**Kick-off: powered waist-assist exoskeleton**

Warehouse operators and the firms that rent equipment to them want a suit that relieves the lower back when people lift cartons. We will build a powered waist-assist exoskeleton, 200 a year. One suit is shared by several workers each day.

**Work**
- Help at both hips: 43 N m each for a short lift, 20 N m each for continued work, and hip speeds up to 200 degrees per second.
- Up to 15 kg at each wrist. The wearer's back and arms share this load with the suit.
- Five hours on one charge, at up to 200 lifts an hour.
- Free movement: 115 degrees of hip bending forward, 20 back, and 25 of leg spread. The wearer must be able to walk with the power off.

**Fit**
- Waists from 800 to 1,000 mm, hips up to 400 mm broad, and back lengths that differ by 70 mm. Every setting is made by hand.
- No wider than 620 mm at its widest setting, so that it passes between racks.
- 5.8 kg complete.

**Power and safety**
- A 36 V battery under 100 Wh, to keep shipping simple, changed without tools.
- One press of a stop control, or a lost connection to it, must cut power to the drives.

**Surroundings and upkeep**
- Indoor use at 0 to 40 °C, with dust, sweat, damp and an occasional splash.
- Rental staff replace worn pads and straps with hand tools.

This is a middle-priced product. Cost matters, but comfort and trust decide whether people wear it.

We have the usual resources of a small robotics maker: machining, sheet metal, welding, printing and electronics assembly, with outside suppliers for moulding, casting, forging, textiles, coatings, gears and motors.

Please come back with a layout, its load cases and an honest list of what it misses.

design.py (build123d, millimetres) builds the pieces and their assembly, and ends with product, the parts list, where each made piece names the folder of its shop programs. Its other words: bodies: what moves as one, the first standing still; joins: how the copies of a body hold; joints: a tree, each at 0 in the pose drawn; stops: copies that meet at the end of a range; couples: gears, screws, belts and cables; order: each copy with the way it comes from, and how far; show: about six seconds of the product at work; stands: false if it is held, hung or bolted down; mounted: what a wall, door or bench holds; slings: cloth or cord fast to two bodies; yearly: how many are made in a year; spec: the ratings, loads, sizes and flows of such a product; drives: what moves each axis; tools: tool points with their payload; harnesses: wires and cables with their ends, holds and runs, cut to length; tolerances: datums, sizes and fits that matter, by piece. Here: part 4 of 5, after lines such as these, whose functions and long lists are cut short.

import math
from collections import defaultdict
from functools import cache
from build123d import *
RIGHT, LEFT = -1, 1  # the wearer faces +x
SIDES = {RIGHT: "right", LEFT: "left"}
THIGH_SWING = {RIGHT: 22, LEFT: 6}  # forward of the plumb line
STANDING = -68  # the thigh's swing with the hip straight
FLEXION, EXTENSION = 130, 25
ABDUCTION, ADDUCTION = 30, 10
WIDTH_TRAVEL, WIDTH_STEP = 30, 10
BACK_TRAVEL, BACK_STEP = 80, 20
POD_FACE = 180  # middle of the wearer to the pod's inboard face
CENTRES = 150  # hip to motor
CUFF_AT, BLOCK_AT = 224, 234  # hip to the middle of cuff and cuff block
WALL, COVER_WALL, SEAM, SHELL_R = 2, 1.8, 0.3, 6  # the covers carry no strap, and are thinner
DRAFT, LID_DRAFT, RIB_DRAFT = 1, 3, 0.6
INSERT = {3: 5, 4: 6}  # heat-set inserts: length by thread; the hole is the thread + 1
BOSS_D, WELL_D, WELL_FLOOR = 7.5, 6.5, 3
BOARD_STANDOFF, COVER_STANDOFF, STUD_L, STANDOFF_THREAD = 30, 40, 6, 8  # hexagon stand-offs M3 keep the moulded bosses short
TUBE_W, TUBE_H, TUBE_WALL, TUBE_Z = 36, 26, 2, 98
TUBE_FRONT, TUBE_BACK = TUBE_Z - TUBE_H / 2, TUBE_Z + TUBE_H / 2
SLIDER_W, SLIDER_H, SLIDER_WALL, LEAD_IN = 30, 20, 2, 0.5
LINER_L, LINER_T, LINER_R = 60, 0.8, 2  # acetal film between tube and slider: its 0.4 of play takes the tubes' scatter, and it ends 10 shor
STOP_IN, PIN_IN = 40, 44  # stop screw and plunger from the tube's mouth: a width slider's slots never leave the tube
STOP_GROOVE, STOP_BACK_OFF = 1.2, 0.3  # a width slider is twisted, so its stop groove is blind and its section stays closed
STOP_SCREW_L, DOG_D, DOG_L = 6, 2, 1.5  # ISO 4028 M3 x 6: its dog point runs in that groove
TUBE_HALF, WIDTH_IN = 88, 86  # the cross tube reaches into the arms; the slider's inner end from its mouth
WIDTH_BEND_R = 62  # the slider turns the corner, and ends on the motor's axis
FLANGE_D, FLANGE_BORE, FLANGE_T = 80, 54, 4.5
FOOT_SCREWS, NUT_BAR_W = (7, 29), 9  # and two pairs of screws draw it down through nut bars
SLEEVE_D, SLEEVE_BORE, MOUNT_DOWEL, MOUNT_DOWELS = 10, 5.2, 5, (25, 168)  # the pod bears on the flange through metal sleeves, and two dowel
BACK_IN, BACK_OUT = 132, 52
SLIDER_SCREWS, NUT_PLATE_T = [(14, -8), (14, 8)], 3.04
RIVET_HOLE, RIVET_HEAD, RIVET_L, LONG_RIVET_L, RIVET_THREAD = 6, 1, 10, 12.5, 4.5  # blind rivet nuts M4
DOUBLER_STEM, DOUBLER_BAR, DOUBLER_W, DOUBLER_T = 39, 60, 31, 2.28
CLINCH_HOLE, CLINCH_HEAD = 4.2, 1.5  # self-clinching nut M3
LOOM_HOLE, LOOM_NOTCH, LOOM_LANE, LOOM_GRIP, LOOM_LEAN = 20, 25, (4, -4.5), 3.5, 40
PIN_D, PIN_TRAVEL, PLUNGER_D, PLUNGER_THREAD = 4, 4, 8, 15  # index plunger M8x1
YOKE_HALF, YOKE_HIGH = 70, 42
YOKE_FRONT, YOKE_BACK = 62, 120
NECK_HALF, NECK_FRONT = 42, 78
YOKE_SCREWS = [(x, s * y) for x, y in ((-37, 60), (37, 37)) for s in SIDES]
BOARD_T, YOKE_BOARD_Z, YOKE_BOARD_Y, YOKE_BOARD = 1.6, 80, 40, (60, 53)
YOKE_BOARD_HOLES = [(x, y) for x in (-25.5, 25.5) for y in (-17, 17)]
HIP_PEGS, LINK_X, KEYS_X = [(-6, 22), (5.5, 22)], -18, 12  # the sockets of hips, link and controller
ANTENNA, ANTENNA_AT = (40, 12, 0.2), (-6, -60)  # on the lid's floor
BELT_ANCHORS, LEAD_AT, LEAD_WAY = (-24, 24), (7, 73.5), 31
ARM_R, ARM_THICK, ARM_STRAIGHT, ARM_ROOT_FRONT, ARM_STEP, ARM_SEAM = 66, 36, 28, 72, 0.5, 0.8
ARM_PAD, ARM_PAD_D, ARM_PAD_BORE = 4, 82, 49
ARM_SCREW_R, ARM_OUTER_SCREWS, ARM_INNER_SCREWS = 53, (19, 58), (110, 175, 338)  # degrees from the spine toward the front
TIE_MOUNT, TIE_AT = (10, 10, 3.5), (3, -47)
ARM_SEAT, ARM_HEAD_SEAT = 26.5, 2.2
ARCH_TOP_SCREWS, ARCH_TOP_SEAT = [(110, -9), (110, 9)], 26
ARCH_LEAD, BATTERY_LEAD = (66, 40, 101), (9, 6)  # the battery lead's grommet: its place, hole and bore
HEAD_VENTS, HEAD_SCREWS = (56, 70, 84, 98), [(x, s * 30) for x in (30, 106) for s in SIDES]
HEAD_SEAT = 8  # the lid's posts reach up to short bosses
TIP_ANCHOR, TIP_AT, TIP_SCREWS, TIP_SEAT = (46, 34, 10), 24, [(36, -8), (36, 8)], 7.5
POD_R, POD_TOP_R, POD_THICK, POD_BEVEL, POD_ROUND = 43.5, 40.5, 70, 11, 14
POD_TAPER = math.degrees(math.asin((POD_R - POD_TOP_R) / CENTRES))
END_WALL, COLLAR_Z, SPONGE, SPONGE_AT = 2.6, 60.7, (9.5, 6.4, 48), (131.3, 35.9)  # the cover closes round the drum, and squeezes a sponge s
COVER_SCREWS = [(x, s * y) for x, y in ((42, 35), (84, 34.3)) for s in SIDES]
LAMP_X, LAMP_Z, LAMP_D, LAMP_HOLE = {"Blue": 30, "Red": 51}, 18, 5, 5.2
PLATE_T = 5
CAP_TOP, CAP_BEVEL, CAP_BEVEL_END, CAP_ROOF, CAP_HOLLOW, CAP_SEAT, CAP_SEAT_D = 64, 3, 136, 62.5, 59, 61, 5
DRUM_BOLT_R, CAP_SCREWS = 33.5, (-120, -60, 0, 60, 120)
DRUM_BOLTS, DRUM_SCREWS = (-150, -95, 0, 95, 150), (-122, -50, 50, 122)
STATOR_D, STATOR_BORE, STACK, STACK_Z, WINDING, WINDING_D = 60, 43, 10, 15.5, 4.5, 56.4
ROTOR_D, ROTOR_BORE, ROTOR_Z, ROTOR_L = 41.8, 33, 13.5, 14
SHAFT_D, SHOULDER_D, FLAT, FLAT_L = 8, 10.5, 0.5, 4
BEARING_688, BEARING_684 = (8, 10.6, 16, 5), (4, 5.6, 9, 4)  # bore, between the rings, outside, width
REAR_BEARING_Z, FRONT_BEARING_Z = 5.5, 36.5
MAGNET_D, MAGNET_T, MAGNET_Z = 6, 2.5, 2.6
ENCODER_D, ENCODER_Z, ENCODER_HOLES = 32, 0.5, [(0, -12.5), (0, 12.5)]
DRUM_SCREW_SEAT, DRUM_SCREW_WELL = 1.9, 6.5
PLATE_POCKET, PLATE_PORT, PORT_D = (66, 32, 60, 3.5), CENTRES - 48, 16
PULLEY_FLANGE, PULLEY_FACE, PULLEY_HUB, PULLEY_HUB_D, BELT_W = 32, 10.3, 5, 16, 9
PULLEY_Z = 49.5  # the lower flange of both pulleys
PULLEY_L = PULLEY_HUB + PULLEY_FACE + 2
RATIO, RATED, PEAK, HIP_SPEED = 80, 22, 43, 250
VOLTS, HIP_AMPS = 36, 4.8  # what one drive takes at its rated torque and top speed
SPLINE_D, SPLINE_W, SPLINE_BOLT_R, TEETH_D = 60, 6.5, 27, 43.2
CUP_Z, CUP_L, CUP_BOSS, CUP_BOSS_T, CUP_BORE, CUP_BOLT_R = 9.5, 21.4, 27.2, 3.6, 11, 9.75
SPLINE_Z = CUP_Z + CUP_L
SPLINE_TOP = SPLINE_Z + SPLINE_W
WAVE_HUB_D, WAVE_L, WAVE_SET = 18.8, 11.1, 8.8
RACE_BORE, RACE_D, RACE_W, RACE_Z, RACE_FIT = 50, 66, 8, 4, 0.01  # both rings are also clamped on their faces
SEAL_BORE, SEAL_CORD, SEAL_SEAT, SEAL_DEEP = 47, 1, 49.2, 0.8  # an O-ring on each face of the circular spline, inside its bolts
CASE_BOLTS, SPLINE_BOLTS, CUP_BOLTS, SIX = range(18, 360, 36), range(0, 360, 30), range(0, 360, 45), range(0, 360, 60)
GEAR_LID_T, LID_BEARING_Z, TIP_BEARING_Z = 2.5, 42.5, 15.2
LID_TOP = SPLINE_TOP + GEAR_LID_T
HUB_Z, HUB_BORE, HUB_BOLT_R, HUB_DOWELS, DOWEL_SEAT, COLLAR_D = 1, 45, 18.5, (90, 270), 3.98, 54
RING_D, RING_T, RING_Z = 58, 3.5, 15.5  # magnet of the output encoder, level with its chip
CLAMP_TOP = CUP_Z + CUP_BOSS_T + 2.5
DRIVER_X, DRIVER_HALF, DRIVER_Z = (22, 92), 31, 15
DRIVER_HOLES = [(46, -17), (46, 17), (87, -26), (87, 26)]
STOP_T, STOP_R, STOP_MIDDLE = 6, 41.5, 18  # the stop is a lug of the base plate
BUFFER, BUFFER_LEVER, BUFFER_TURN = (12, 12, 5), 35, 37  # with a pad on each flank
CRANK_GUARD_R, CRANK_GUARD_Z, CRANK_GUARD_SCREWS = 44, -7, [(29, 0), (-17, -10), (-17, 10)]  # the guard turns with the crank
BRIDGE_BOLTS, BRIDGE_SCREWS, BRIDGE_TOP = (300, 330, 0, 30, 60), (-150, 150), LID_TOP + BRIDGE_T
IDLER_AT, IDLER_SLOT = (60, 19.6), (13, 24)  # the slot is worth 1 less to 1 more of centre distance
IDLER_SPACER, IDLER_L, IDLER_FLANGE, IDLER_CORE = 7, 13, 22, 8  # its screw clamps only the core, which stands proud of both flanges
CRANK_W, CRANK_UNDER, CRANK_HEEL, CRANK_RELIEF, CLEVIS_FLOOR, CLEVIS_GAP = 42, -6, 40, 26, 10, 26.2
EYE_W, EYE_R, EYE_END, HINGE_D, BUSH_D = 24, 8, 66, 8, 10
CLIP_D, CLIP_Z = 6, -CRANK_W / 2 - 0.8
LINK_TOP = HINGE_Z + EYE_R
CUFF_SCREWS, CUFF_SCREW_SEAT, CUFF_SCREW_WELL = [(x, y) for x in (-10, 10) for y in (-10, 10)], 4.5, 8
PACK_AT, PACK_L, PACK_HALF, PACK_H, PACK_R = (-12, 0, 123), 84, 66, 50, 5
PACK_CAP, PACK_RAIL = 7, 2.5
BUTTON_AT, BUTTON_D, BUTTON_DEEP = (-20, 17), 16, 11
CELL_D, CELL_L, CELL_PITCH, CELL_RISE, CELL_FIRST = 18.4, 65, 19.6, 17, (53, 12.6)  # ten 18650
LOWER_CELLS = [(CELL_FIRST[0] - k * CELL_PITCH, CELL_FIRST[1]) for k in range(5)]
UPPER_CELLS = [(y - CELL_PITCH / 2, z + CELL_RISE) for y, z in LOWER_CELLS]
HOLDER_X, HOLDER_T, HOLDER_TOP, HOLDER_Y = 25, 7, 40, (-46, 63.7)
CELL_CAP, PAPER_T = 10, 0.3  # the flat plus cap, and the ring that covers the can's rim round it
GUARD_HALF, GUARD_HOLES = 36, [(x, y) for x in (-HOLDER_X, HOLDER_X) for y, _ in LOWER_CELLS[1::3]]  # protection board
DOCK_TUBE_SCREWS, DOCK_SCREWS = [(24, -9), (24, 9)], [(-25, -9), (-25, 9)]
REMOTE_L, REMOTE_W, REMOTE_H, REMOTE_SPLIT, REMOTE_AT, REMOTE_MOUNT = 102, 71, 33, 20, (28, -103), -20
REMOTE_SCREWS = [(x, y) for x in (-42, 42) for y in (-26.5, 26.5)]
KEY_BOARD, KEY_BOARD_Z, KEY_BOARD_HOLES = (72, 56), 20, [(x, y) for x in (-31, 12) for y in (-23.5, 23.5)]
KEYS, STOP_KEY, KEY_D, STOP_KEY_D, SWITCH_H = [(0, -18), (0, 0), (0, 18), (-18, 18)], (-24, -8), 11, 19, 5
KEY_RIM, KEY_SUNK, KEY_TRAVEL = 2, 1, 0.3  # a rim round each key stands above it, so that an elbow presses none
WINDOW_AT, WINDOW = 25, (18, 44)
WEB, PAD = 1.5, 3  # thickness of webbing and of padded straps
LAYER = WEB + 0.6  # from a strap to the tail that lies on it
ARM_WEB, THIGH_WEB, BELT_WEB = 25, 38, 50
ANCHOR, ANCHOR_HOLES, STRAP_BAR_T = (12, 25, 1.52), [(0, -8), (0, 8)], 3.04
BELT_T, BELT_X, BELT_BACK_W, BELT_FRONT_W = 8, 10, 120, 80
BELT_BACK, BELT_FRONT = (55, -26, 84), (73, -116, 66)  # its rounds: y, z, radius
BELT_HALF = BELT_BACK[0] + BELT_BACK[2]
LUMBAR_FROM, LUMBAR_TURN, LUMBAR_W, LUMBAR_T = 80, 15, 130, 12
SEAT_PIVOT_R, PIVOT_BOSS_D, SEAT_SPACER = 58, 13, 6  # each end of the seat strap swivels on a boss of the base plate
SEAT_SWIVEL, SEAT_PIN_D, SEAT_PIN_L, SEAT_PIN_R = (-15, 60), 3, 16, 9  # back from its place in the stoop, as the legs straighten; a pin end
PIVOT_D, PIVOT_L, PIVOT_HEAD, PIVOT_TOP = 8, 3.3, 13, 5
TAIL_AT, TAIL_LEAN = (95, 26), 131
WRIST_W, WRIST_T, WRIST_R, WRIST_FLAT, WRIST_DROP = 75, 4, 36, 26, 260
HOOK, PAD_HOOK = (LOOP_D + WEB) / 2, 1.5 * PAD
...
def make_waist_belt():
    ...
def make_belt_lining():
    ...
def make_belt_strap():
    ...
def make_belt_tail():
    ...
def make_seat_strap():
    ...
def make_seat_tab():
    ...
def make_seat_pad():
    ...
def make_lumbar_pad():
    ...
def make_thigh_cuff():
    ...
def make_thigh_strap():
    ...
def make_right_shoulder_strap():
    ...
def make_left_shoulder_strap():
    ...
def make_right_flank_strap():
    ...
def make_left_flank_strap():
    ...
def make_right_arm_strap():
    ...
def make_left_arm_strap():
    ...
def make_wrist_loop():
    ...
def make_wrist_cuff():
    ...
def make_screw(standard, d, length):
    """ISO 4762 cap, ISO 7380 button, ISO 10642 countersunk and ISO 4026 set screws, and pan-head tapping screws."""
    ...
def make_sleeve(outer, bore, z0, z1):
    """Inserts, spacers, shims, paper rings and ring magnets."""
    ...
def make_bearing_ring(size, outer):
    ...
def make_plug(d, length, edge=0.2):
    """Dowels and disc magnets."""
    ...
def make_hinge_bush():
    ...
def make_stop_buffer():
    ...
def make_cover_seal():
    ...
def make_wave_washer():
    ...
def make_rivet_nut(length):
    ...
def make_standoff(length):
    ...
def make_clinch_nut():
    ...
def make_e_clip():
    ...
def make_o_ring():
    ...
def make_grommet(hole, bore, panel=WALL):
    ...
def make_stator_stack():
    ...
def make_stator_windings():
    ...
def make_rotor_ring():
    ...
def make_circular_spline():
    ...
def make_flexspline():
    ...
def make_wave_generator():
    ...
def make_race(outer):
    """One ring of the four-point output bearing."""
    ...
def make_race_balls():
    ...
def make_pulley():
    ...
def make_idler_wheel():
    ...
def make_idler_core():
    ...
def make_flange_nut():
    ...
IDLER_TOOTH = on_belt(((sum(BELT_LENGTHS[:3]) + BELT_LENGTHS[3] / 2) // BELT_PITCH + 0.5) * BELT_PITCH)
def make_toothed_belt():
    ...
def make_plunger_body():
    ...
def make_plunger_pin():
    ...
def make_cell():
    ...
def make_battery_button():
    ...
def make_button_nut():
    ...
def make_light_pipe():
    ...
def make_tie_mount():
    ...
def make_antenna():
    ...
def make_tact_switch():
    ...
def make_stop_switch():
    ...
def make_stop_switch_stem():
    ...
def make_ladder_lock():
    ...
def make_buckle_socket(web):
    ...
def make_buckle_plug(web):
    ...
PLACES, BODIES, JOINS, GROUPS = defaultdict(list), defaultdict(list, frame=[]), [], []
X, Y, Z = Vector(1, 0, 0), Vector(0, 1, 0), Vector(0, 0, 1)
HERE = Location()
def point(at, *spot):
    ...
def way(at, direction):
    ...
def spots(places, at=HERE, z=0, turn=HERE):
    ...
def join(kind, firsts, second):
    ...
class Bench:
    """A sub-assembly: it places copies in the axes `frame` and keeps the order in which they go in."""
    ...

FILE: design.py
def hip_pod(side):
    """One hip drive, from the base plate to the crank."""
    name, pod_at = SIDES[side], POD[side]
    fixed, output, fast, spin = (f"{name} {part}" for part in ("arm", "crank", "input", "rotor"))
    radial = lambda z, turn, seat: Rot(0, 0, turn) * Pos(SHAFT_D / 2 - seat + 4, 0, z) * Rot(0, 90, 0)

    rotor = Bench(f"{name} rotor", pod_at * MOTOR * Rot(0, 0, 180), spin)
    rotor_shaft = rotor.put("Rotor shaft")
    join("glue", [rotor.put("Rotor ring", Pos(0, 0, ROTOR_Z), -Z), rotor.put("Rotor magnet", Pos(0, 0, MAGNET_Z), -Z)], rotor_shaft)
    rotor.bearing(688, REAR_BEARING_Z, -Z, rotor_shaft, fixed)
    rotor.bearing(688, FRONT_BEARING_Z, Z, rotor_shaft, fixed)

    motor = Bench(f"{name} motor", pod_at * MOTOR, fixed)
    drum = motor.put("Motor drum")
    motor.put("Wave washer", Pos(0, 0, FRONT_LIP), -Z)
    stack, _ = motor.step([motor.copy(part, Pos(0, 0, STACK_Z)) for part in ("Stator stack", "Stator windings")], -Z)
    join("glue", stack, drum)
    motor.take(rotor, -Z)  # on a guide sleeve through the drum's lip, which keeps the magnets off the stator
    motor.put("Motor shield", HERE, -Z)

    hub = Bench(f"{name} hub", LEG[side], output)
    output_hub = hub.put("Output hub")
    join("glue", hub.put("Output magnet", Pos(0, 0, RING_Z), Z), output_hub)
    race, inner_race, _ = hub.step([hub.copy(f"Output bearing {part}", Pos(0, 0, RACE_Z), body) for part, body in (("outer ring", fixed), ("inner ring", output), ("balls", output))], -Z)
    hub.put("Flexspline", Pos(0, 0, SPLINE_Z), Z)
    hub.put("Cup clamp", HERE, Z)
    hub.screws("ISO4762", 4, 12, spots(polar(CUP_BOLT_R, CUP_BOLTS), z=CLAMP_TOP))

    wave = Bench(f"{name} input", pod_at, fast)
    input_shaft = wave.put("Input shaft")
    wave.put("Wave generator", Pos(0, 0, SPLINE_Z), Z)
    wave.screws("ISO4026", 3, 4, radial(INPUT_FLATS[0], 0, FLAT))
    wave.screws("ISO4026", 3, 4, radial(INPUT_FLATS[0], -90, 0))
    wave.put("Shim", Pos(0, 0, SPLINE_Z + WAVE_L), Z)
    wave.bearing(688, LID_BEARING_Z, Z, input_shaft, fixed)
    wave.bearing(684, TIP_BEARING_Z, -Z, input_shaft, output)

    gear = Bench(f"{name} gear", pod_at, fixed)
    case = gear.put("Gear case")
    gear.take(hub, -Z)
    gear.put("Case seal", Pos(0, 0, SPLINE_Z - SEAL_DEEP / 2), Z)
    gear.put("Circular spline", Pos(0, 0, SPLINE_Z), Z)
    gear.take(wave, Z)
    gear.put("Case seal", Pos(0, 0, SPLINE_TOP + SEAL_DEEP / 2), Z)
    gear.put("Gear lid", HERE, Z)
    gear.screws("ISO4762", 3, 16, spots(polar(SPLINE_BOLT_R, [a for a in SPLINE_BOLTS if a not in BRIDGE_BOLTS]), z=LID_TOP))
    JOINS.extend([[inner_race, output_hub, "press"], [race, case, "press"]])

    belt = Bench(f"{name} belt", pod_at, fixed)  # the flanged pulleys go on with the slack belt
    belt.step([belt.copy("Pulley", MOTOR * Pos(0, 0, PULLEY_Z - PULLEY_HUB) * Rot(0, 0, 180), spin), belt.copy("Pulley", Pos(0, 0, PULLEY_Z + PULLEY_L) * FLIP, fast)])
    belt.put("Toothed belt", Pos(0, 0, PULLEY_Z + 1 + PULLEY_FACE / 2), in_place="wound")

    pod = Bench(f"{name} pod", pod_at, fixed)
    plate = pod.put(f"{name.title()} base plate")
    join("press", pod.put("Mount dowel", spots(MOUNT_PINS[side], MOTOR, -2 * ARM_PAD), -Z), plate)
    join("press", pod.put("Seat pin", SEAT_BOSS[side] * Pos(SEAT_PIN_R, 0, -STOP_T - SEAT_SPACER - PIVOT_L), -Z), plate)
    pod.take(gear, Z)
    pod.screws("ISO10642", 3, 12, spots(CASE_SCREWS[side], turn=FLIP))
    pod.screws("ISO10642", 3, 16, spots(STOP_SCREW[side], z=-STOP_T, turn=FLIP))
    join("glue", pod.put("Stop buffer", [STOP[side] * Pos(0, 0, BUFFER[2] - STOP_T) * at for at in BUFFERS], -Z), plate)
    pod.put("Board spacer", spots(DRIVER_HOLES, z=PLATE_T), Z)
    pod.put("Driver board", Pos(0, 0, DRIVER_Z), Z, 60)
    pod.screws("ISO4762", 3, 16, spots(DRIVER_HOLES, z=DRIVER_Z + BOARD_T))
    pod.take(motor, Z)
    pod.screws("ISO7380", 3, 10, spots(MOTOR_SCREWS, z=DRUM_SCREW_SEAT, turn=FLIP))
    pod.put("Encoder board", MOTOR * Pos(0, 0, ENCODER_Z - BOARD_T), -Z)
    pod.screws("ISO4762", 2, 5, spots(ENCODER_HOLES, MOTOR, ENCODER_Z - BOARD_T, FLIP))
    pod.put("Bridge", Pos(0, 0, LID_TOP), Z)
    pod.screws("ISO4762", 3, 20, spots(BRIDGE_HOLES[3], z=BRIDGE_TOP))
    pod.screws("ISO4762", 4, 10, spots(BRIDGE_HOLES[4], z=BRIDGE_TOP))
    pod.take(belt, Z)
    pod.put("Set screw M3x4", MOTOR * radial(ROTOR_FLATS[0], 180, FLAT), body=spin, path=[way(pod_at, -20 * X), way(pod_at, 40 * Z)])
    pod.screws("ISO4026", 3, 4, radial(INPUT_FLATS[1], 0, FLAT), fast)
    idler = Pos(*IDLER_AT, BRIDGE_TOP + IDLER_SPACER)  # it is pushed out along its slot until the belt has 45 N, and locked
    pod.put("Idler spacer", idler * Pos(0, 0, -IDLER_SPACER), Z)
    pod.step([pod.copy("Idler core", idler), pod.copy("Idler wheel", idler * Rot(0, 0, IDLER_TOOTH.orientation.Z - 90), f"{name} idler")], path=[way(pod_at, -12 * Y), way(pod_at, 30 * Z)])
    pod.put("Flange nut", Pos(*IDLER_AT, LID_TOP) * FLIP, Y)
    pod.screws("ISO7380", 4, 30, idler * Pos(0, 0, IDLER_L))
    pod.put("Motor cap", MOTOR, Z)
    pod.screws("ISO4762", 2.5, 8, spots(polar(DRUM_BOLT_R, CAP_SCREWS), MOTOR, CAP_SEAT))
    pod.frame, pod.body = LEG[side], output
    join("press", pod.put("Dowel", spots(polar(HUB_BOLT_R, HUB_DOWELS), z=HUB_Z - 6), -Z), output_hub)
    pod.put("Output crank", HERE, -Z)
    pod.screws("ISO10642", 4, 14, spots(polar(HUB_BOLT_R, SIX), z=CRANK_UNDER, turn=FLIP))
    return pod


def arm_face(side, angles, z, turn=HERE):
    """Places on a yoke arm, z inward from its outer face."""
    face = ARM_FACE if side == RIGHT else FLIP * ARM_FACE
    return spots(polar(ARM_SCREW_R, [-side * a for a in angles]), face, z, turn)


def yoke_arm(side):
    name, mouth = SIDES[side], YOKE * WIDTH_MOUTH[side]
    tube = Bench(f"{name} slider", mouth, f"{name} arm")
    slide = tube.put("Width slider")
    tube.frame = POD[side] * MOTOR * Pos(0, 0, -ARM_PAD) * Rot(0, 0, FLANGE_TURN[side])
    bars = [tube.put("Nut bar", Pos(x, 0, -FLANGE_T - SLIDER_WALL) * FLIP, -X) for x in FOOT_SCREWS[::-1]]
    join("glue", [*bars, tube.put(f"{name.title()} hip flange", HERE, Z)], slide)  # toughened epoxy
    tube.screws("ISO10642", 4, 10, spots(FOOT_HOLES))

    lid = Bench(f"{name} arm lid", YOKE, tube.body)
    lid.inserts(3, arm_face(side, ARM_OUTER_SCREWS, ARM_SEAT, FLIP), lid.put(f"{name.title()} arm lid"))

    arm = Bench(f"{name} arm", YOKE, tube.body)
    shell = arm.put(f"{name.title()} yoke arm")
    arm.inserts(3, arm_face(side, ARM_INNER_SCREWS, ARM_SEAT), shell)
    join("glue", arm.fit("Tie mount", TIES[side]), shell)
    arm.frame = POD[side] * MOTOR
    join("glue", arm.fit("Mount sleeve", spots(polar(DRUM_BOLT_R, DRUM_BOLTS), z=-ARM_PAD)), shell)
    arm.take(tube, -Z, POD_FACE - YOKE_HALF)
    arm.take(hip_pod(side), Z)
    arm.screws("ISO4762", 4, 22, spots(polar(DRUM_BOLT_R, DRUM_BOLTS), z=-ARM_PAD - FLANGE_T, turn=FLIP))
    arm.frame = YOKE
    arm.take(lid, -side * Y, WIDTH_IN + 10)
    arm.screws("ISO7380", 3, 30, arm_face(side, ARM_OUTER_SCREWS, ARM_HEAD_SEAT, FLIP))
    arm.screws("ISO10642", 3, 14, arm_face(side, ARM_INNER_SCREWS, ARM_THICK))
    return arm


def pod_cover(side):
    cover = Bench(f"{SIDES[side]} cover", POD[side], f"{SIDES[side]} arm")
    shell = cover.put(f"{SIDES[side].title()} pod cover")
    feet = spots(COVER_SCREWS, z=PLATE_T + COVER_STANDOFF, turn=FLIP)
    cover.inserts(3, feet, shell)
    cover.fit("Cover stand-off", feet, 50)
    join("glue", [cover.fit(f"{colour} light pipe", lamp(side, x)) for colour, x in LAMP_X.items()], shell)
    join("glue", cover.put("Cover seal", [Pos(SPONGE_AT[0], s * SPONGE_AT[1], PLATE_T) * Rot(s * RIB_DRAFT, -RIB_DRAFT, -s * POD_TAPER) for s in SIDES], -Z, 60), shell)
    return cover


def thigh(side):
    leg, forward = Bench(f"{SIDES[side]} thigh", LEG[side], f"{SIDES[side]} thigh"), Rot(0, 0, 90 + 90 * side)
    link = leg.put("Thigh link")
    join("press", [leg.fit("Hinge bush", HINGE * turn * Pos(0, 0, EYE_W / 2)) for turn in (HERE, FLIP)], link)
    shell = leg.put("Thigh shell", Pos(BLOCK_AT, 0, 0) * forward * SHELL_START, -Z)
    socket, plug = leg.buckle(THIGH_WEB, Pos(BLOCK_AT, 0, 0) * forward * THIGH_BUCKLE * Rot(0, 0, 90))
    webbing = leg.band("Thigh strap", Pos(BLOCK_AT, 0, 0) * forward * THIGH_WEB_START)
    JOINS.extend([[socket, webbing, "sew"], [plug, webbing, "tie"]])  # the plug's ladder lock sets the length
    leg.put("Cuff block", Pos(BLOCK_AT, 0, LINK_TOP), Z)
    leg.screws("ISO7380", 4, 14, spots(BLOCK_SCREWS, z=LINK_TOP + CUFF_SCREW_SEAT), finish="zinc steel")
    join("glue", leg.band("Thigh cuff", Pos(CUFF_AT, 0, 0) * forward * CUFF_START), shell)  # by self-adhesive hook-and-loop tape
    return leg


def battery():
    cells = Bench("cell pack", PACK, "frame")
    rear = cells.put("Cell holder", Pos(-HOLDER_X, 0, 0))
    lower = cells.put("Cell", [Pos(-CELL_L / 2, y, z) * Rot(0, 90, 0) for y, z in LOWER_CELLS], X)
    upper = cells.put("Cell", [Pos(CELL_L / 2, y, z) * Rot(0, -90, 0) for y, z in UPPER_CELLS], X)
    holders = [rear, cells.put("Cell holder", Pos(HOLDER_X, 0, 0), X)]
    end = lambda s, cell: Plane((s * CELL_L / 2, *cell), (0, s, 0), (s, 0, 0)).location
    rings = [paper for s, row in ((1, LOWER_CELLS), (-1, UPPER_CELLS)) for paper in cells.fit("Cell ring", [end(s, cell) * Pos(0, 0, -PAPER_T) for cell in row])]
    JOINS.extend([paper, cell, "glue"] for paper, cell in zip(rings, lower + upper))
    rising = cells.fit("Cell link", [end(1, cell) for cell in UPPER_CELLS])
    falling = [cells.fit("Minus tab", end(-1, LOWER_CELLS[0])), *cells.fit("Cell link", [end(-1, cell) for cell in UPPER_CELLS[:-1]]), cells.fit("Plus tab", end(-1, UPPER_CELLS[-1]))]
    for k, (low, high) in enumerate(zip(lower, upper)):
        join("weld", [falling[k], rising[k]], low)
        join("weld", [rising[k], falling[k + 1]], high)
    for holder in holders:
        join("glue", lower + upper, holder)
    board = cells.put("Protection board", Pos(0, 0, HOLDER_TOP), Z)
    cells.screws("TAPPING", 2.2, 6.5, spots(GUARD_HOLES, z=HOLDER_TOP + BOARD_T))
    join("solder", rising + falling, board)  # last, when the screws are home, from minus to plus

    cap = Bench("battery cap", PACK, "frame")
    cap.put("Battery cap")
    cap.fit("Battery button", PACK_END * Pos(BUTTON_AT))
    cap.fit("Button nut", PACK_END * Pos(*BUTTON_AT, -WALL) * FLIP)

    pack = Bench("battery", PACK, "frame")
    case = pack.put("Battery case")
    pack.inserts(3, spots(PACK_SCREWS, PACK_END, -PACK_CAP), case)
    pack.take(cells, -Y, 2 * PACK_HALF)
    join("glue", holders, case)
    pack.take(cap, -Y)
    pack.screws("ISO10642", 3, 12, spots(PACK_SCREWS, PACK_END))
    return pack


def controller():
    lid = Bench("controller lid", REMOTE, "frame")
    shell = lid.put("Controller lid")
    lid.inserts(3, spots(REMOTE_SCREWS, z=REMOTE_SPLIT, turn=FLIP), shell)
    join("glue", lid.put("Controller window", Pos(WINDOW_AT, 0, REMOTE_H - 1), Z), shell)
    lid.put("Key", spots(KEYS), -Z)
    lid.put("Stop key", Pos(STOP_KEY), -Z, body="stop key")

    keys = Bench("key board", REMOTE * Pos(0, 0, KEY_BOARD_Z), "frame")
    board = keys.put("Key board")
    stop, _ = keys.step([keys.copy(part, Pos(*STOP_KEY, BOARD_T), body) for part, body in (("Stop switch", None), ("Stop switch stem", "stop key"))], Z)
    join("solder", [stop, *keys.put("Tact switch", spots(KEYS, z=BOARD_T), Z)], board)

    remote = Bench("controller", REMOTE, "frame")
    remote.inserts(3, spots(REMOTE_MOUNTS, turn=FLIP), remote.put("Controller case"))
    remote.band("Lead grommet", REMOTE_GROMMET)
    remote.take(keys, Z)
    remote.screws("TAPPING", 2.9, 9.5, spots(KEY_BOARD_HOLES, z=KEY_BOARD_Z + BOARD_T))
    remote.take(lid, Z)
    remote.screws("ISO10642", 3, 25, spots(REMOTE_SCREWS, turn=FLIP))
    return remote


def plunger(bench, at, name):
    bench.step([bench.copy("Plunger body", at), bench.copy("Plunger pin", at, f"{name} plunger")], Vector(way(at, Z)))


def shoulder_head():
    head = Bench("head", HEAD, "head")
    shell = head.put("Shoulder head")
    head.inserts(3, spots(HEAD_SCREWS, z=HEAD_SEAT, turn=FLIP), shell)
    for ramp in RAMPS.values():
        join("glue", head.put("Nut plate", ramp * Pos(TIP_SCREWS[0][0], 0, -WALL) * FLIP, -Z), shell)
    head.frame = YOKE * BACK_MOUTH
    head.inserts(3, spots(SLIDER_SCREWS, z=SLIDER_H / 2, turn=FLIP), shell)
    join("glue", head.put("Back slider", HERE, -Z), shell)
    head.screws("ISO7380", 3, 25, spots(SLIDER_SCREWS, z=-SLIDER_H / 2, turn=FLIP))
    head.frame = HEAD
    head.put("Head lid", HERE, -Z)
    head.screws("ISO7380", 3, 8, spots(HEAD_SCREWS, z=HEAD_SEAT - WELL_FLOOR, turn=FLIP))
    return head


BACK_CATCH = BACK_MOUTH * Pos(-STOP_IN, 0, -TUBE_H / 2) * FLIP
WIDTH_CATCH = {s: WIDTH_MOUTH[s] * Pos(-STOP_IN, 0, -TUBE_H / 2) * FLIP for s in SIDES}
STOP_SCREW_TOP = STOP_SCREW_L + STOP_BACK_OFF - STOP_GROOVE - (TUBE_H - SLIDER_H) / 2


def trunk(suit):
    """Yoke, arch and head round the welded tubes."""
    shell = suit.put("Yoke shell")
    suit.inserts(3, spots(YOKE_SCREWS, z=TUBE_FRONT, turn=FLIP) + spots(BOARD_POSTS, z=YOKE_BOARD_Z + BOARD_STANDOFF, turn=FLIP), shell)
    suit.fit("Board stand-off", spots(BOARD_POSTS, z=YOKE_BOARD_Z + BOARD_STANDOFF, turn=FLIP), 40)
    suit.inserts(4, spots(DOCK_SCREWS, z=YOKE_BACK), shell)
    join("glue", suit.put("Nut plate", [at * Pos(0, 0, -WALL) * FLIP for at in FLANK.values()], -Z), shell)
    tubes = Bench("tubes", YOKE, "frame")  # TIG welded in a fixture, and dressed flush front and back
    spine, cross = tubes.put("Back tube"), tubes.put("Cross tube", Pos(0, 0, TUBE_Z) * Rot(0, 0, 90), -X)
    join("weld", cross, spine)
    for face in (Pos(0, 0, TUBE_BACK), Pos(0, 0, TUBE_FRONT) * FLIP):
        join("glue", [spine, cross], tubes.fit("Root doubler", face))  # toughened epoxy
    join("crimp", tubes.fit("Long rivet nut", spots(DOCK_TUBE_SCREWS, z=TUBE_BACK + DOUBLER_T)) + tubes.fit("Rivet nut", spots(ARCH_TOP_SCREWS, z=TUBE_BACK)), spine)
    join("press", tubes.fit("Clinch nut", BACK_CATCH), spine)  # the wall flows into the nut's groove and teeth
    join("press", tubes.fit("Clinch nut", list(WIDTH_CATCH.values())), cross)
    for mouth in (BACK_MOUTH, *WIDTH_MOUTH.values()):
        tubes.put("Slide liner", mouth * Pos(-LINER_L / 2, 0, 0) * LINER_START, Vector(way(mouth, X)), LINER_L + 5)
    join("glue", tubes.fit("Plunger boss", BACK_PLUNGER), spine)  # no heat reaches the sliders' seats
    join("glue", tubes.fit("Plunger boss", list(WIDTH_PLUNGER.values())), cross)
    suit.take(tubes, -Z)
    suit.take(shoulder_head(), Vector(way(BACK_MOUTH, X)), BACK_IN + 5)
    suit.screws("ISO7380", 3, 6, BACK_CATCH * Pos(0, 0, CLINCH_HEAD))
    plunger(suit, BACK_PLUNGER, "back")

    arch = Bench("arch", YOKE, "frame")
    arch.inserts(3, [at for z, pair in ARCH_SCREWS for at in spots(pair, z=z, turn=FLIP)], arch.put("Arch shell"))
    arch.band("Battery grommet", BATTERY_GROMMET)
    suit.take(arch, Z)
    suit.screws("ISO7380", 4, 25, spots(ARCH_TOP_SCREWS, z=TUBE_Z + ARCH_TOP_SEAT))
    suit.put("Battery dock", Pos(PACK_AT), Z)
    suit.screws("ISO10642", 4, 25, spots(DOCK_TUBE_SCREWS, z=PACK_AT[2] - SEAM))
    suit.screws("ISO10642", 4, 8, spots(DOCK_SCREWS, z=PACK_AT[2] - SEAM))
    suit.put("Arch lid", HERE, Vector(way(BACK_MOUTH, -Z)))
    suit.screws("ISO7380", 3, 8, [at for z, pair in ARCH_SCREWS for at in spots(pair, z=z - WELL_FLOOR, turn=FLIP)])


def hips(suit):
    for side, name in SIDES.items():
        suit.frame, suit.body = YOKE, "frame"
        suit.take(yoke_arm(side), side * Y, WIDTH_IN + 5)
        suit.fit("Stop screw", WIDTH_CATCH[side] * Pos(0, 0, STOP_SCREW_TOP))  # run down to the groove's floor with thread locker, and backed off a good half turn
        plunger(suit, WIDTH_PLUNGER[side], name)
        suit.frame, suit.body = POD[side], f"{name} arm"
        suit.take(pod_cover(side), path=[way(POD[side], -6 * X), way(POD[side], POD_THICK * Z)])  # it is set down, then pushed up against the drum
        suit.screws("ISO10642", 3, 10, spots(COVER_SCREWS, turn=FLIP))
    suit.frame, suit.body = YOKE, "frame"
    join("glue", suit.put("Loom guide", LOOM_GUIDE, -Z), "Root doubler-2")  # with silicone, which peels off for service
    suit.fit("Main board", YOKE_BOARDS[RIGHT])
    suit.fit("Power board", YOKE_BOARDS[LEFT])
    suit.screws("ISO7380", 3, 6, [at for s in SIDES for at in spots(YOKE_BOARD_HOLES, YOKE_BOARDS[s], BOARD_T)])
    lid = Bench("yoke lid", YOKE, "frame")
    tray = lid.put("Yoke lid")
    lid.inserts(3, spots(BELT_SCREWS, z=YOKE_FRONT, turn=FLIP), tray)
    join("glue", lid.fit("Antenna", Pos(*ANTENNA_AT, YOKE_FRONT + WALL)), tray)
    lid.band("Lead grommet", YOKE_GROMMET)
    suit.take(lid, -Z, 30)
    suit.screws("ISO7380", 3, 8, spots(YOKE_SCREWS, z=TUBE_FRONT - WELL_FLOOR, turn=FLIP))
    for side, name in SIDES.items():
        suit.frame, suit.body = LEG[side], f"{name} crank"
        suit.take(thigh(side), X, 30)
        suit.fit("Hinge pin", HINGE, 50)
        suit.put("Hinge clip", HINGE * Pos(0, 0, CLIP_Z), -X, 10)
        suit.put("Crank guard", HERE, -Z, 25)
        suit.screws("ISO10642", 3, 8, spots(CRANK_GUARD_SCREWS, z=CRANK_GUARD_Z - WALL, turn=FLIP))


SHOULDER = {s: HEAD * RAMPS[s] * Pos(0, 0, PAD / 2) for s in SIDES}

SLING = {s: SHOULDER[s] * stations(SHOULDER_STRAP)[1] * Pos(-60, 0, (PAD + WEB) / 2) for s in SIDES}
SLING_BUCKLE = {s: SLING[s] * stations(ARM_STRAP[s])[len(ARM_DRAPE[s])] * Pos(lock_bars(ARM_WEB)[1], 0, lock_bars(ARM_WEB)[2] + LAYER) for s in SIDES}
WRIST = {s: SLING_BUCKLE[s] * Pos(bar_at(ARM_WEB) + WRIST_DROP, 0, -HOOK - (WEB + WRIST_T) / 2 - WRIST_R) for s in SIDES}


def harness(suit):
    """The soft goods, the hand controller and the battery."""
    suit.frame, suit.body = YOKE, "frame"
    join("glue", suit.put("Lumbar pad", Pos(LUMBAR_FROM, 0, NECK_FRONT - LUMBAR_T / 2), -Z), "Arch lid-1")  # by self-adhesive hook-and-loop tape
    belt = suit.band("Waist belt", Pos(BELT_X, 0, 0) * BELT_START)
    lining = suit.band("Belt lining", Pos(BELT_X, 0, 0) * LINING_START)
    suit.fit("Strap plate", [Pos(x, 0, YOKE_FRONT - PAD) * FLIP for x in BELT_ANCHORS])
    suit.screws("ISO7380", 3, 8, spots(BELT_SCREWS, z=YOKE_FRONT - PAD - ANCHOR[2], turn=FLIP))
    buckle = suit.buckle(BELT_WEB, Pos(BELT_X, 0, BELT_BUCKLE_Z) * Rot(0, 0, 90) * FLIP)
    webbing = [suit.band("Belt strap", Pos(BELT_X, 0, 0) * Rot(0, 0, turn) * BELT_WEB_START) for turn in (180, 0)]
    JOINS.extend([half, end, "tie"] for half, end in zip(buckle, webbing))  # both halves have a ladder lock
    suit.frame = REMOTE
    packing = Pos(BELT_X - REMOTE_AT[0], REMOTE_MOUNT, -ANCHOR[2]) * Rot(0, 0, 90)  # level with the webbing
    suit.fit("Strap plate", packing)
    suit.take(controller(), Z, 20)
    behind = packing * Pos(0, 0, -PAD) * FLIP
    suit.fit("Strap plate", behind)
    suit.screws("ISO7380", 3, 10, spots(ANCHOR_HOLES, behind, ANCHOR[2]))
    suit.frame = HIPS
    webbing.append(suit.band("Belt tail", Pos(TAIL_AT[0], -BELT_HALF - (BELT_T + WEB) / 2, TAIL_AT[1]) * Rot(0, TAIL_LEAN, 0) * Rot(90, 0, 0)))
    join("sew", [lining, *webbing], belt)
    locks = []
    for side, name in SIDES.items():
        suit.frame, suit.body = SEAT_PIVOT[side], f"{name} arm"
        suit.fit("Seat spacer", HERE, 10)
        anchor = suit.fit("Seat anchor", Pos(0, 0, (PIVOT_L - STRAP_BAR_T) / 2), 10, f"{name} seat anchor")
        suit.fit("Seat pivot", HERE, 10)
        suit.screws("ISO10642", 4, 20, Pos(0, 0, PIVOT_TOP))
        suit.frame, suit.body = SEAT * Rot(0, 0, 90 + 90 * side), f"{name} seat anchor"
        locks.append(suit.fit("Ladder lock", SEAT_LOCK, 10))
        join("sew", [anchor, locks[-1]], suit.band("Seat tab", SEAT_TAB_START))  # a loop that is sewn shut round both bars
    suit.frame, suit.body = SEAT, "right seat anchor"
    seat = suit.band("Seat strap", SEAT_START)  # it keeps the suit from riding up in the stoop; upright, the belt's back takes the cuffs' reaction
    join("tie", locks, seat)
    join("sew", suit.band("Seat pad", SEAT_PAD_START), seat)
    for side, name in SIDES.items():
        suit.frame, suit.body = SHOULDER[side] * stations(BANDS[f"{name} shoulder strap"][0])[-3], "frame"
        socket, plug = suit.buckle(ARM_WEB, Pos(bar_at(ARM_WEB), 0, PAD_HOOK))
        suit.frame = YOKE * FLANK[side]
        suit.fit("Strap bar", Pos(0, 0, WEB), 10)
        flank = suit.band(f"{name.title()} flank strap", FLANK_START)
        suit.fit("Strap plate", Pos(0, 0, 2 * WEB + STRAP_BAR_T), 10)
        suit.screws("ISO7380", 3, 16, spots(ANCHOR_HOLES, z=2 * WEB + STRAP_BAR_T + ANCHOR[2]))
        suit.frame, suit.body = SHOULDER[side], "head"
        shoulder = suit.band(f"{name.title()} shoulder strap", HERE)
        suit.fit("Tip anchor", Pos(0, 0, PAD / 2))
        suit.screws("ISO7380", 3, 16, spots(TIP_SCREWS, z=PAD / 2 + TIP_SEAT))
        JOINS.extend([[socket, shoulder, "sew"], [plug, flank, "tie"]])
        suit.frame = HERE
        socket, plug = suit.buckle(ARM_WEB, SLING_BUCKLE[side] * Rot(0, 0, 180))
        sling = suit.band(f"{name.title()} arm strap", SLING[side])
        loop = suit.band("Wrist loop", SLING_BUCKLE[side] * Pos(bar_at(ARM_WEB) + WRIST_LOOP[0][0], 0, -HOOK) * Rot(0, 0, 180))
        cuff = suit.band("Wrist cuff", WRIST[side] * Pos(0, WRIST_FLAT / 2, -WRIST_R) * Rot(0, 0, -90))  # its lap closes with hook-and-loop tape
        JOINS.extend([[sling, shoulder, "sew"], [plug, sling, "tie"], [socket, loop, "sew"], [cuff, loop, "sew"]])  # the plug's ladder lock sets the length
    suit.frame, suit.body = YOKE, "frame"
    suit.take(battery(), -Y, 2 * PACK_HALF)
    join("snap", "Battery case-1", "Battery dock-1")


SUIT = Bench("suit", YOKE, "frame")
trunk(SUIT)
hips(SUIT)
harness(SUIT)


# ---------------------------------------------------------------- motion

JOINTS, STOPS, COUPLES, DRIVES = [], [], [], []


def joint(name, kind, on, moves, at, axis, **more):
    JOINTS.append({"name": name, "type": kind, "on": on, "moves": moves, "at": point(at), "axis": way(at, axis), **more})


def setting(name, lock, k, moves, mouth, plunger_at, travel, tube, screw):
    """A telescope that an index plunger locks, and a screw in its slot keeps captive."""
    joint(f"{lock} plunger", "slide", "frame", f"{lock} plunger", YOKE * plunger_at, Z, range=[0, PIN_TRAVEL], holds_by=[f"Plunger body-{k}", f"Plunger pin-{k}"])
    joint(name, "slide", "frame", moves, YOKE * mouth, X, range=[0, travel], after={f"{lock} plunger": PIN_TRAVEL}, holds_by=[f"Plunger pin-{k}", tube])
    STOPS.extend({"joint": name, "at": end, "between": [tube, screw]} for end in (0, travel))


joint("stop key", "slide", "frame", "stop key", REMOTE * Pos(*STOP_KEY, REMOTE_H), -Z, range=[0, KEY_TRAVEL], holds_by=["Stop switch-1", "Stop switch stem-1"])
STOPS.extend([{"joint": "stop key", "at": 0, "between": ["Stop key-1", "Controller lid-1"]}, {"joint": "stop key", "at": KEY_TRAVEL, "between": ["Stop switch stem-1", "Stop switch-1"]}])
setting("back length", "back", 1, "head", BACK_MOUTH, BACK_PLUNGER, BACK_TRAVEL, "Back slider-1", "Button screw M3x6-1")
for k, (side, name) in enumerate(SIDES.items(), 1):
    straight = STANDING - THIGH_SWING[side]
    setting(f"{name} width", name, k + 1, f"{name} arm", WIDTH_MOUTH[side], WIDTH_PLUNGER[side], WIDTH_TRAVEL, f"Width slider-{k}", f"Stop screw-{k}")
    joint(f"{name} hip", "hinge", f"{name} arm", f"{name} crank", POD[side] * Pos(0, 0, RACE_Z + RACE_W / 2), -side * Z, range=[straight - EXTENSION, straight + FLEXION])
    joint(f"{name} input", "hinge", f"{name} arm", f"{name} input", POD[side] * Pos(0, 0, LID_BEARING_Z), -side * Z)
    joint(f"{name} rotor", "hinge", f"{name} arm", f"{name} rotor", POD[side] * Pos(CENTRES, 0, STACK_Z), -side * Z)
    joint(f"{name} idler", "hinge", f"{name} arm", f"{name} idler", POD[side] * Pos(*IDLER_AT, BRIDGE_TOP + IDLER_SPACER + IDLER_L / 2), -side * Z)
    joint(f"{name} seat swivel", "hinge", f"{name} arm", f"{name} seat anchor", SEAT_PIVOT[side] * Pos(0, 0, PIVOT_L / 2), -side * Z, range=list(SEAT_SWIVEL), holds_by="load")
    STOPS.extend({"joint": f"{name} seat swivel", "at": end, "between": [f"Seat anchor-{k}", f"Seat pin-{k}"]} for end in SEAT_SWIVEL)
    joint(f"{name} abduction", "hinge", f"{name} crank", f"{name} thigh", LEG[side] * HINGE, -Z, range=[-ADDUCTION, ABDUCTION], holds_by="load", after={f"{SIDES[-side]} hip": -70})
    STOPS.extend({"joint": f"{name} abduction", "at": end, "between": [f"Thigh link-{k}", f"Output crank-{k}"]} for end in (-ADDUCTION, ABDUCTION))
    COUPLES.append({"follows": f"{name} input", "drive": f"{name} hip", "ratio": -RATIO, "between": [f"Wave generator-{k}", f"Flexspline-{k}"], "unit": True})
    COUPLES.append({"follows": f"{name} rotor", "drive": f"{name} input", "between": [f"Pulley-{2 * k - 1}", f"Pulley-{2 * k}"], "belt": f"Toothed belt-{k}"})
    COUPLES.append({"follows": f"{name} idler", "drive": f"{name} input", "between": [f"Idler wheel-{k}", f"Pulley-{2 * k}"], "belt": f"Toothed belt-{k}"})
    DRIVES.append({"joint": f"{name} hip", "by": [f"Stator stack-{k}", f"Rotor ring-{k}"], "rated": RATED, "peak": PEAK, "speed": HIP_SPEED, "brake": False})


def hips_at(right, left, seat=0):
    """Both hips, by their flexion from straight, and the seat strap, which the thighs push back."""
    return {"right hip": STANDING + right - THIGH_SWING[RIGHT], "left hip": STANDING + left - THIGH_SWING[LEFT], **{f"{name} seat swivel": seat for name in SIDES.values()}}


def plungers(lift):
    return {f"{name} plunger": lift for name in ("back", *SIDES.values())}


SHOW = [
    {"move": hips_at(115, 115), "seconds": 0.6}, {"move": hips_at(0, 0, 35), "seconds": 1.2},
    {"move": hips_at(40, -20, 55), "seconds": 0.5}, {"move": hips_at(-20, 40, 55), "seconds": 0.6},
    {"move": {**hips_at(100, 100), "right abduction": 22, "left abduction": 22}, "seconds": 1.2},
    {"move": {"right hip": 0, "left hip": 0, "right abduction": 0, "left abduction": 0}, "seconds": 0.6},
    {"move": plungers(PIN_TRAVEL), "seconds": 0.2},
    {"move": {"right width": WIDTH_TRAVEL, "left width": WIDTH_TRAVEL, "back length": 2 * BACK_STEP}, "seconds": 0.9}, {"move": plungers(0), "seconds": 0.2},
]


# ---------------------------------------------------------------- wiring
# Pack, 36 V (30 to 42), 12 A slow fuse: cells, protection board, AWG16 battery lead, power board.
# Drive rail, 36 V: the power board's soft-start switch, then for each hip a 6.3 A slow fuse, its AWG20 loom and its driver board.
# A hip takes 4.8 A at its rated torque and top speed, 5 to 6 A in a lift at the peak, and never more than the motor's 9.6 A, for a second.
# The drivers stop feeding back at 43 V, and the power board clamps the rest.
# Logic, 5 V and 0.6 A behind a 1 A fuse: power board, link, main board, which makes 3.3 V for itself and the hand controller.
# Each driver makes its own 12 V and 3.3 V. It runs its motor by the motor leads, reads the rotor by the encoder lead, and carries the hip's encoder.
# The stop key is normally closed, in a loop through the controller lead. A press or a broken core trips the main board's latch, which drops RUN
# through the link and opens the drive rail until the pack is switched off and on. There are no brakes.

def socket(board, ref, **more):
    return {"board": board, "ref": ref, **more}


def terminal(copy, by, at, out, **more):
    return {"on": copy, "by": by, "at": point(at), "out": way(at, out), **more}


def hold(at, along, **how):
    return {"at": point(at), "along": way(at, along), **how}


def route(at, *places):
    return [point(at, *place) for place in places]


def loom(name, after, ends, runs, wires=(), **more):
    """Wires are (net, size and colour, amps), pin to pin."""
    first, second = ends
    return {"name": name, "after": after, "ends": ends, "runs": runs, "wires": [[net, f"{first}.{pin}", f"{second}.{pin}", *wire] for pin, (net, *wire) in enumerate(wires, 1)], **more}


def hip_wiring(k, side):
    name, pod, driver, lane = SIDES[side], POD[side], f"Driver board-{k}", side * LOOM_LANE[0]
    hand = lambda *places: route(YOKE, *((x, side * y, z) for x, y, z in places))
    bend = [(0, y, TUBE_Z - WIDTH_BEND_R + z) for y, z in polar(WIDTH_BEND_R, range(90, -1, -15), TUBE_HALF + WIDTH_OUT)]
    slack = [(0, 160, -3), (18, 158, -12), (36, 157, -2), (45, 158, -11), (41, 162, -29), (24, 168, -38)]  # a loop for the width setting
    stator = terminal(f"Stator windings-{k}", "lead", pod * Pos(CENTRES - WINDING_D / 2, 0, STACK_Z - 3.5), -X, row=way(pod, Y), pitch=2)
    return [
        loom(f"{name.title()} motor leads", f"Stator windings-{k}", {"driver": socket(driver, "J2", after=f"@{name} motor"), "stator": stator},
             [["driver", 72, *route(pod, (96, -15, 42), (105, -14, 30), (107, -6, 14)), "stator"]],
             [(f"PHASE_{phase}", f"AWG20 silicone {colour}", 5.5) for phase, colour in zip("ABC", ("yellow", "green", "blue"))]),
        loom(f"{name.title()} encoder lead", f"Encoder board-{k}", {"driver": socket(driver, "J3"), "encoder": socket(f"Encoder board-{k}", "J1")},
             [["driver", 82, *route(pod, (93, 14, 32), (102, 10, 20), (105, -3 * side, 5), (109, -3 * side, -1.8), (122, 0, -2)), "encoder"]],
             [(net, f"AWG30 PTFE {colour}", 0.02) for net, colour in zip(("+3V3", "GND", "SCK", "MISO", "MOSI", "CS_ROTOR"), ("red", "black", "yellow", "green", "blue", "white"))]),
        loom(f"{name.title()} hip loom", f"@{name} pod", {"power": socket("Power board-1", f"J{k + 1}", after="Power board-1", keyed="either socket serves either hip"), "driver": socket(driver, "J1")},
             [{"via": run, "cover": "twisted"} for run in (
                 ["power", {RIGHT: 16, LEFT: 22}[side], "guide"],
                 ["guide", {RIGHT: 349, LEFT: 357}[side], *hand((lane, side * LOOM_LANE[1] + 16, TUBE_Z), *bend, *slack), "tie"],
                 ["tie", 115, *hand((-20, 170, -41)), *route(pod, (PLATE_PORT - 3, 0, -2), (99, 0, 25), (94, 1, 41)), "driver"])],
             [(f"{name.upper()}>+36V", "AWG20 silicone red", HIP_AMPS), ("GND", "AWG20 silicone black", HIP_AMPS), ("CANH", "AWG26 silicone yellow", 0.05), ("CANL", "AWG26 silicone green", 0.05)],
             holds={"guide": hold(YOKE * LOOM_GUIDE * LOOM_WAYS[side], Z, by="Loom guide-1"), "tie": hold(YOKE * TIES[side] * Pos(0, 0, TIE_MOUNT[2] + 2), X, tie=f"Tie mount-{k}")}),
    ]


CELL_BUTTON = terminal("Battery button-1", "lead", PACK * PACK_END * Pos(*BUTTON_AT, -BUTTON_DEEP), -Z, row=way(PACK, Z), pitch=3)
HARNESSES = [
    *hip_wiring(1, RIGHT), *hip_wiring(2, LEFT),
    loom("Link", "Power board-1", {"power": socket("Power board-1", "J4"), "main": socket("Main board-1", "J1")}, [["power", 27, point(YOKE, LINK_X - 4, 0, 74), "main"]],
         [(net, f"AWG28 silicone {colour}", amps) for net, colour, amps in (("+5V", "red", 0.4), ("GND", "black", 0.4), ("CANH", "yellow", 0.05), ("CANL", "green", 0.05), ("RUN", "blue", 0.01), ("VOLTS", "white", 0.01))]),
    loom("Battery lead", "@arch", {"pack": socket("Protection board-1", "J1", after="@battery"), "power": socket("Power board-1", "J1", out=way(YOKE, X), after="Power board-1", fitted_in_place=True)},
         [{"via": ["pack", 172, *route(YOKE, (-3, 94, 173), (14, 102, 184), (31, 102, 179), (41, 90, 156), (54, 72, 122)), "grommet"], "cover": "sleeve"},
          ["grommet", 75, *route(YOKE, (54, 25, 100), (39, 25, 92), (34, 29, 79)), "power"]],
         holds={"grommet": hold(YOKE * BATTERY_GROMMET * Pos(0, 0, -COVER_WALL / 2), -Z, by="Battery grommet-1")})
    | {"wires": [["PACK", "pack.2", "power.2", "AWG16 silicone red", 2 * HIP_AMPS], ["RETURN>GND", "pack.1", "power.1", "AWG16 silicone black", 2 * HIP_AMPS]]},
    loom("Button leads", "@cell pack", {"board": socket("Protection board-1", "J2"), "button": CELL_BUTTON}, [["board", 100, *route(PACK, (15, -57, 36), (20, -54, 14), (0, -52, 8), (-14, -49, 16)), "button"]],
         [("PRESSED", "AWG28 silicone white", 0.01), ("FEED", "AWG28 silicone red", 0.01)]),
    loom("Controller lead", "Key board-1", {"main": socket("Main board-1", "J2", after="Power board-1", fitted_in_place=True), "keys": socket("Key board-1", "J1", fitted_in_place=True)},
         [["main", 40, "yoke", 92, *route(YOKE, (60, 14, 70), (72, 45, 62)), "back", 110, point(YOKE, 73, 116, 35), "flank", 125, *route(YOKE, (85, 146, -62), (108, 152, -88)), "case", 58, "keys"]],
         holds={"yoke": hold(YOKE * YOKE_GROMMET * Pos(0, 0, -WALL / 2), Z, by="Lead grommet-1"), "case": hold(REMOTE * REMOTE_GROMMET * Pos(0, 0, -WALL / 2), -Z, by="Lead grommet-2"),
                **{name: hold(YOKE * Pos(BELT_X + BELT_BACK_W / 2 + 2.2, *BELT_BACK[:2]) * Rot(-turn, 0, 0) * Pos(0, 0, BELT_BACK[2] + 2.5), Y, by="tape", on="Waist belt-1") for name, turn in (("back", 15), ("flank", 85))}},  # loops sewn on the belt
         cables=[{"kind": "4x0.14 cable", "d": 3.9, "from": "main", "to": "keys",
                  "cores": [[net, str(pin), str(pin), colour, 0.03] for pin, (net, colour) in enumerate((("+3V3", "brown"), ("GND", "white"), ("KEYS", "green"), ("LOOP", "yellow")), 1)]}]),
    loom("Antenna lead", "Power board-1", {"radio": terminal("Main board-1", "U.FL", YOKE * YOKE_BOARDS[RIGHT] * Pos(12, 16, BOARD_T + 3.2), Z, exit=way(YOKE, X)),
                                          "film": terminal("Antenna-1", "lead", YOKE * Pos(*ANTENNA_AT, YOKE_FRONT + WALL + 0.9), Y)},
         [["radio", 85, *route(YOKE, (26, -44, 72), (12, -30, 69), (-5, -42, 66)), "film"]], cables=[{"kind": "coax", "d": 1.13, "from": "radio", "to": "film"}]),
]


def copies(name, shape):
    return [at * shape for at in PLACES[name]]


if __name__ == "__main__":
    assembly = Compound(children=[
        *copies("Yoke shell", make_yoke_shell()),  # Yoke shell
        *copies("Yoke lid", make_yoke_lid()),  # Yoke lid
        *copies("Right yoke arm", make_right_yoke_arm()),  # Right yoke arm
        *copies("Left yoke arm", make_left_yoke_arm()),  # Left yoke arm
        *copies("Right arm lid", make_right_arm_lid()),  # Right arm lid
        *copies("Left arm lid", make_left_arm_lid()),  # Left arm lid
        *copies("Arch shell", make_arch_shell()),  # Arch shell
        *copies("Arch lid", make_arch_lid()),  # Arch lid
        *copies("Shoulder head", make_shoulder_head()),  # Shoulder head
        *copies("Head lid", make_head_lid()),  # Head lid
        *copies("Right pod cover", make_right_pod_cover()),  # Right pod cover
        *copies("Left pod cover", make_left_pod_cover()),  # Left pod cover
        *copies("Crank guard", make_crank_guard()),  # Crank guard
        *copies("Tip anchor", make_tip_anchor()),  # Tip anchor
        *copies("Loom guide", make_loom_guide()),  # Loom guide
        *copies("Battery case", make_battery_case()),  # Battery case
        *copies("Battery cap", make_battery_cap()),  # Battery cap
        *copies("Battery dock", make_battery_dock()),  # Battery dock
        *copies("Cell holder", make_cell_holder()),  # Cell holder
        *copies("Controller case", make_controller_case()),  # Controller case
        *copies("Controller lid", make_controller_lid()),  # Controller lid
        *copies("Key", make_key()),  # Key
        *copies("Motor drum", make_motor_drum()),  # Motor drum
        *copies("Motor cap", make_motor_cap()),  # Motor cap
        *copies("Motor shield", make_motor_shield()),  # Motor shield
        *copies("Gear case", make_gear_case()),  # Gear case
        *copies("Gear lid", make_gear_lid()),  # Gear lid
        *copies("Cuff block", make_cuff_block()),  # Cuff block
        *copies("Cross tube", make_cross_tube()),  # Cross tube
        *copies("Back tube", make_back_tube()),  # Back tube
        *copies("Root doubler", make_root_doubler()),  # Root doubler
        *copies("Plunger boss", make_plunger_boss()),  # Plunger boss
        *copies("Width slider", make_width_slider()),  # Width slider
        *copies("Right hip flange", make_right_hip_flange()),  # Right hip flange
        *copies("Left hip flange", make_left_hip_flange()),  # Left hip flange
        *copies("Nut bar", make_nut_bar()),  # Nut bar
        *copies("Back slider", make_back_slider()),  # Back slider
        *copies("Slide liner", make_slide_liner()),  # Slide liner
        *copies("Strap plate", make_strap_plate()),  # Strap plate
        *copies("Strap bar", make_strap_bar()),  # Strap bar
        *copies("Seat anchor", make_seat_anchor()),  # Seat anchor
        *copies("Seat pivot", make_seat_pivot()),  # Seat pivot
        *copies("Bridge", make_bridge()),  # Bridge
        *copies("Thigh shell", make_thigh_shell()),  # Thigh shell
        *copies("Right base plate", make_right_base_plate()),  # Right base plate
        *copies("Left base plate", make_left_base_plate()),  # Left base plate
        *copies("Output crank", make_output_crank()),  # Output crank
        *copies("Thigh link", make_thigh_link()),  # Thigh link
        *copies("Output hub", make_output_hub()),  # Output hub
        *copies("Cup clamp", make_cup_clamp()),  # Cup clamp
        *copies("Rotor shaft", make_rotor_shaft()),  # Rotor shaft
        *copies("Input shaft", make_input_shaft()),  # Input shaft
        *copies("Nut plate", make_nut_plate()),  # Nut plate
        *copies("Hinge pin", make_hinge_pin()),  # Hinge pin
        *copies("Cell link", make_cell_link()),  # Cell link
        *copies("Plus tab", make_plus_tab()),  # Plus tab
        *copies("Minus tab", make_minus_tab()),  # Minus tab
        *copies("Controller window", make_controller_window()),  # Controller window
        *copies("Driver board", make_driver_board()),  # Driver board
        *copies("Encoder board", make_encoder_board()),  # Encoder board
        *copies("Power board", make_power_board()),  # Power board
        *copies("Main board", make_main_board()),  # Main board
        *copies("Protection board", make_protection_board()),  # Protection board
        *copies("Key board", make_key_board()),  # Key board
        *copies("Belt lining", make_belt_lining()),  # Belt lining
        *copies("Lumbar pad", make_lumbar_pad()),  # Lumbar pad
        *copies("Thigh cuff", make_thigh_cuff()),  # Thigh cuff
        *copies("Wrist cuff", make_wrist_cuff()),  # Wrist cuff
        *copies("Waist belt", make_waist_belt()),  # Waist belt
        *copies("Belt strap", make_belt_strap()),  # Belt strap
        *copies("Belt tail", make_belt_tail()),  # Belt tail
        *copies("Seat strap", make_seat_strap()),  # Seat strap
        *copies("Seat tab", make_seat_tab()),  # Seat tab
        *copies("Seat pad", make_seat_pad()),  # Seat pad
        *copies("Ladder lock", make_ladder_lock()),  # Ladder lock
        *copies("Thigh strap", make_thigh_strap()),  # Thigh strap
        *copies("Wrist loop", make_wrist_loop()),  # Wrist loop
        *copies("Right shoulder strap", make_right_shoulder_strap()),  # Right shoulder strap
        *copies("Left shoulder strap", make_left_shoulder_strap()),  # Left shoulder strap
        *copies("Right flank strap", make_right_flank_strap()),  # Right flank strap
        *copies("Left flank strap", make_left_flank_strap()),  # Left flank strap
        *copies("Right arm strap", make_right_arm_strap()),  # Right arm strap
        *copies("Left arm strap", make_left_arm_strap()),  # Left arm strap
        *copies("Stop key", make_stop_key()),  # Stop key
        *copies("Stator stack", make_stator_stack()),  # Stator stack
        *copies("Stator windings", make_stator_windings()),  # Stator windings
        *copies("Rotor ring", make_rotor_ring()),  # Rotor ring
        *copies("Circular spline", make_circular_spline()),  # Circular spline
        *copies("Flexspline", make_flexspline()),  # Flexspline
        *copies("Wave generator", make_wave_generator()),  # Wave generator
        *copies("Output bearing outer ring", make_race(True)),  # Output bearing outer ring
        *copies("Output bearing inner ring", make_race(False)),  # Output bearing inner ring
        *copies("Output bearing balls", make_race_balls()),  # Output bearing balls
        *copies("Bearing 688 outer ring", make_bearing_ring(BEARING_688, True)),  # Bearing 688 outer ring
        *copies("Bearing 688 inner ring", make_bearing_ring(BEARING_688, False)),  # Bearing 688 inner ring
        *copies("Bearing 684 outer ring", make_bearing_ring(BEARING_684, True)),  # Bearing 684 outer ring
        *copies("Bearing 684 inner ring", make_bearing_ring(BEARING_684, False)),  # Bearing 684 inner ring
        *copies("Pulley", make_pulley()),  # Pulley
        *copies("Toothed belt", make_toothed_belt()),  # Toothed belt
        *copies("Idler wheel", make_idler_wheel()),  # Idler wheel
        *copies("Idler core", make_idler_core()),  # Idler core
        *copies("Idler spacer", make_sleeve(10, 4.2, 0, IDLER_SPACER)),  # Idler spacer
        *copies("Flange nut", make_flange_nut()),  # Flange nut
        *copies("Cover seal", make_cover_seal()),  # Cover seal
        *copies("Seat pin", make_plug(SEAT_PIN_D, SEAT_PIN_L)),  # Seat pin
        *copies("Rotor magnet", make_plug(MAGNET_D, MAGNET_T)),  # Rotor magnet
        *copies("Output magnet", make_sleeve(RING_D, RACE_BORE, 0, RING_T)),  # Output magnet
        *copies("Shim", make_sleeve(SHOULDER_D, SHAFT_D + 0.05, 0, 0.5)),  # Shim
        *copies("Wave washer", make_wave_washer()),  # Wave washer
        *copies("Case seal", make_o_ring()),  # Case seal
        *copies("Dowel", make_plug(4, 12, 0.4)),  # Dowel
        *copies("Mount dowel", make_plug(MOUNT_DOWEL, 12, 0.5)),  # Mount dowel
        *copies("Board stand-off", make_standoff(BOARD_STANDOFF)),  # Board stand-off
        *copies("Cover stand-off", make_standoff(COVER_STANDOFF)),  # Cover stand-off
        *copies("Mount sleeve", make_sleeve(SLEEVE_D, SLEEVE_BORE, 0, ARM_PAD)),  # Mount sleeve
        *copies("Seat spacer", make_sleeve(12, 4.3, -SEAT_SPACER, 0)),  # Seat spacer
        *copies("Board spacer", make_sleeve(6, 3.2, 0, DRIVER_Z - PLATE_T)),  # Board spacer
        *copies("Stop buffer", make_stop_buffer()),  # Stop buffer
        *copies("Hinge bush", make_hinge_bush()),  # Hinge bush
        *copies("Hinge clip", make_e_clip()),  # Hinge clip
        *copies("Plunger body", make_plunger_body()),  # Plunger body
        *copies("Plunger pin", make_plunger_pin()),  # Plunger pin
        *copies("Insert M3", make_sleeve(4, 3, -INSERT[3], 0)),  # Insert M3
        *copies("Insert M4", make_sleeve(5, 4, -INSERT[4], 0)),  # Insert M4
        *copies("Clinch nut", make_clinch_nut()),  # Clinch nut
        *copies("Rivet nut", make_rivet_nut(RIVET_L)),  # Rivet nut
        *copies("Long rivet nut", make_rivet_nut(LONG_RIVET_L)),  # Long rivet nut
        *copies("Cell", make_cell()),  # Cell

        *copies("Cell ring", make_sleeve(CELL_D - 0.4, CELL_CAP + 1, 0, PAPER_T)),  # Cell ring
        *copies("Battery button", make_battery_button()),  # Battery button
        *copies("Button nut", make_button_nut()),  # Button nut
        *copies("Red light pipe", make_light_pipe()),  # Red light pipe
        *copies("Blue light pipe", make_light_pipe()),  # Blue light pipe
        *copies("Battery grommet", make_grommet(*BATTERY_LEAD, COVER_WALL)),  # Battery grommet
        *copies("Lead grommet", make_grommet(6, 3.5)),  # Lead grommet
        *copies("Tie mount", make_tie_mount()),  # Tie mount
        *copies("Antenna", make_antenna()),  # Antenna
        *copies("Tact switch", make_tact_switch()),  # Tact switch
        *copies("Stop switch", make_stop_switch()),  # Stop switch
        *copies("Stop switch stem", make_stop_switch_stem()),  # Stop switch stem
        *copies("Buckle socket 25 mm", make_buckle_socket(ARM_WEB)),  # Buckle socket 25 mm
        *copies("Buckle plug 25 mm", make_buckle_plug(ARM_WEB)),  # Buckle plug 25 mm
        *copies("Buckle socket 38 mm", make_buckle_socket(THIGH_WEB)),  # Buckle socket 38 mm
        *copies("Buckle plug 38 mm", make_buckle_plug(THIGH_WEB)),  # Buckle plug 38 mm
        *copies("Buckle socket 50 mm", make_buckle_socket(BELT_WEB)),  # Buckle socket 50 mm
        *copies("Buckle plug 50 mm", make_buckle_plug(BELT_WEB)),  # Buckle plug 50 mm
        *copies("Button screw M4x25", make_screw("ISO7380", 4, 25)),  # Button screw M4x25
        *copies("Countersunk screw M4x25", make_screw("ISO10642", 4, 25)),  # Countersunk screw M4x25
        *copies("Countersunk screw M4x8", make_screw("ISO10642", 4, 8)),  # Countersunk screw M4x8
        *copies("Button screw M3x8", make_screw("ISO7380", 3, 8)),  # Button screw M3x8
        *copies("Button screw M3x25", make_screw("ISO7380", 3, 25)),  # Button screw M3x25
        *copies("Button screw M4x14", make_screw("ISO7380", 4, 14)),  # Button screw M4x14
        *copies("Countersunk screw M3x8", make_screw("ISO10642", 3, 8)),  # Countersunk screw M3x8
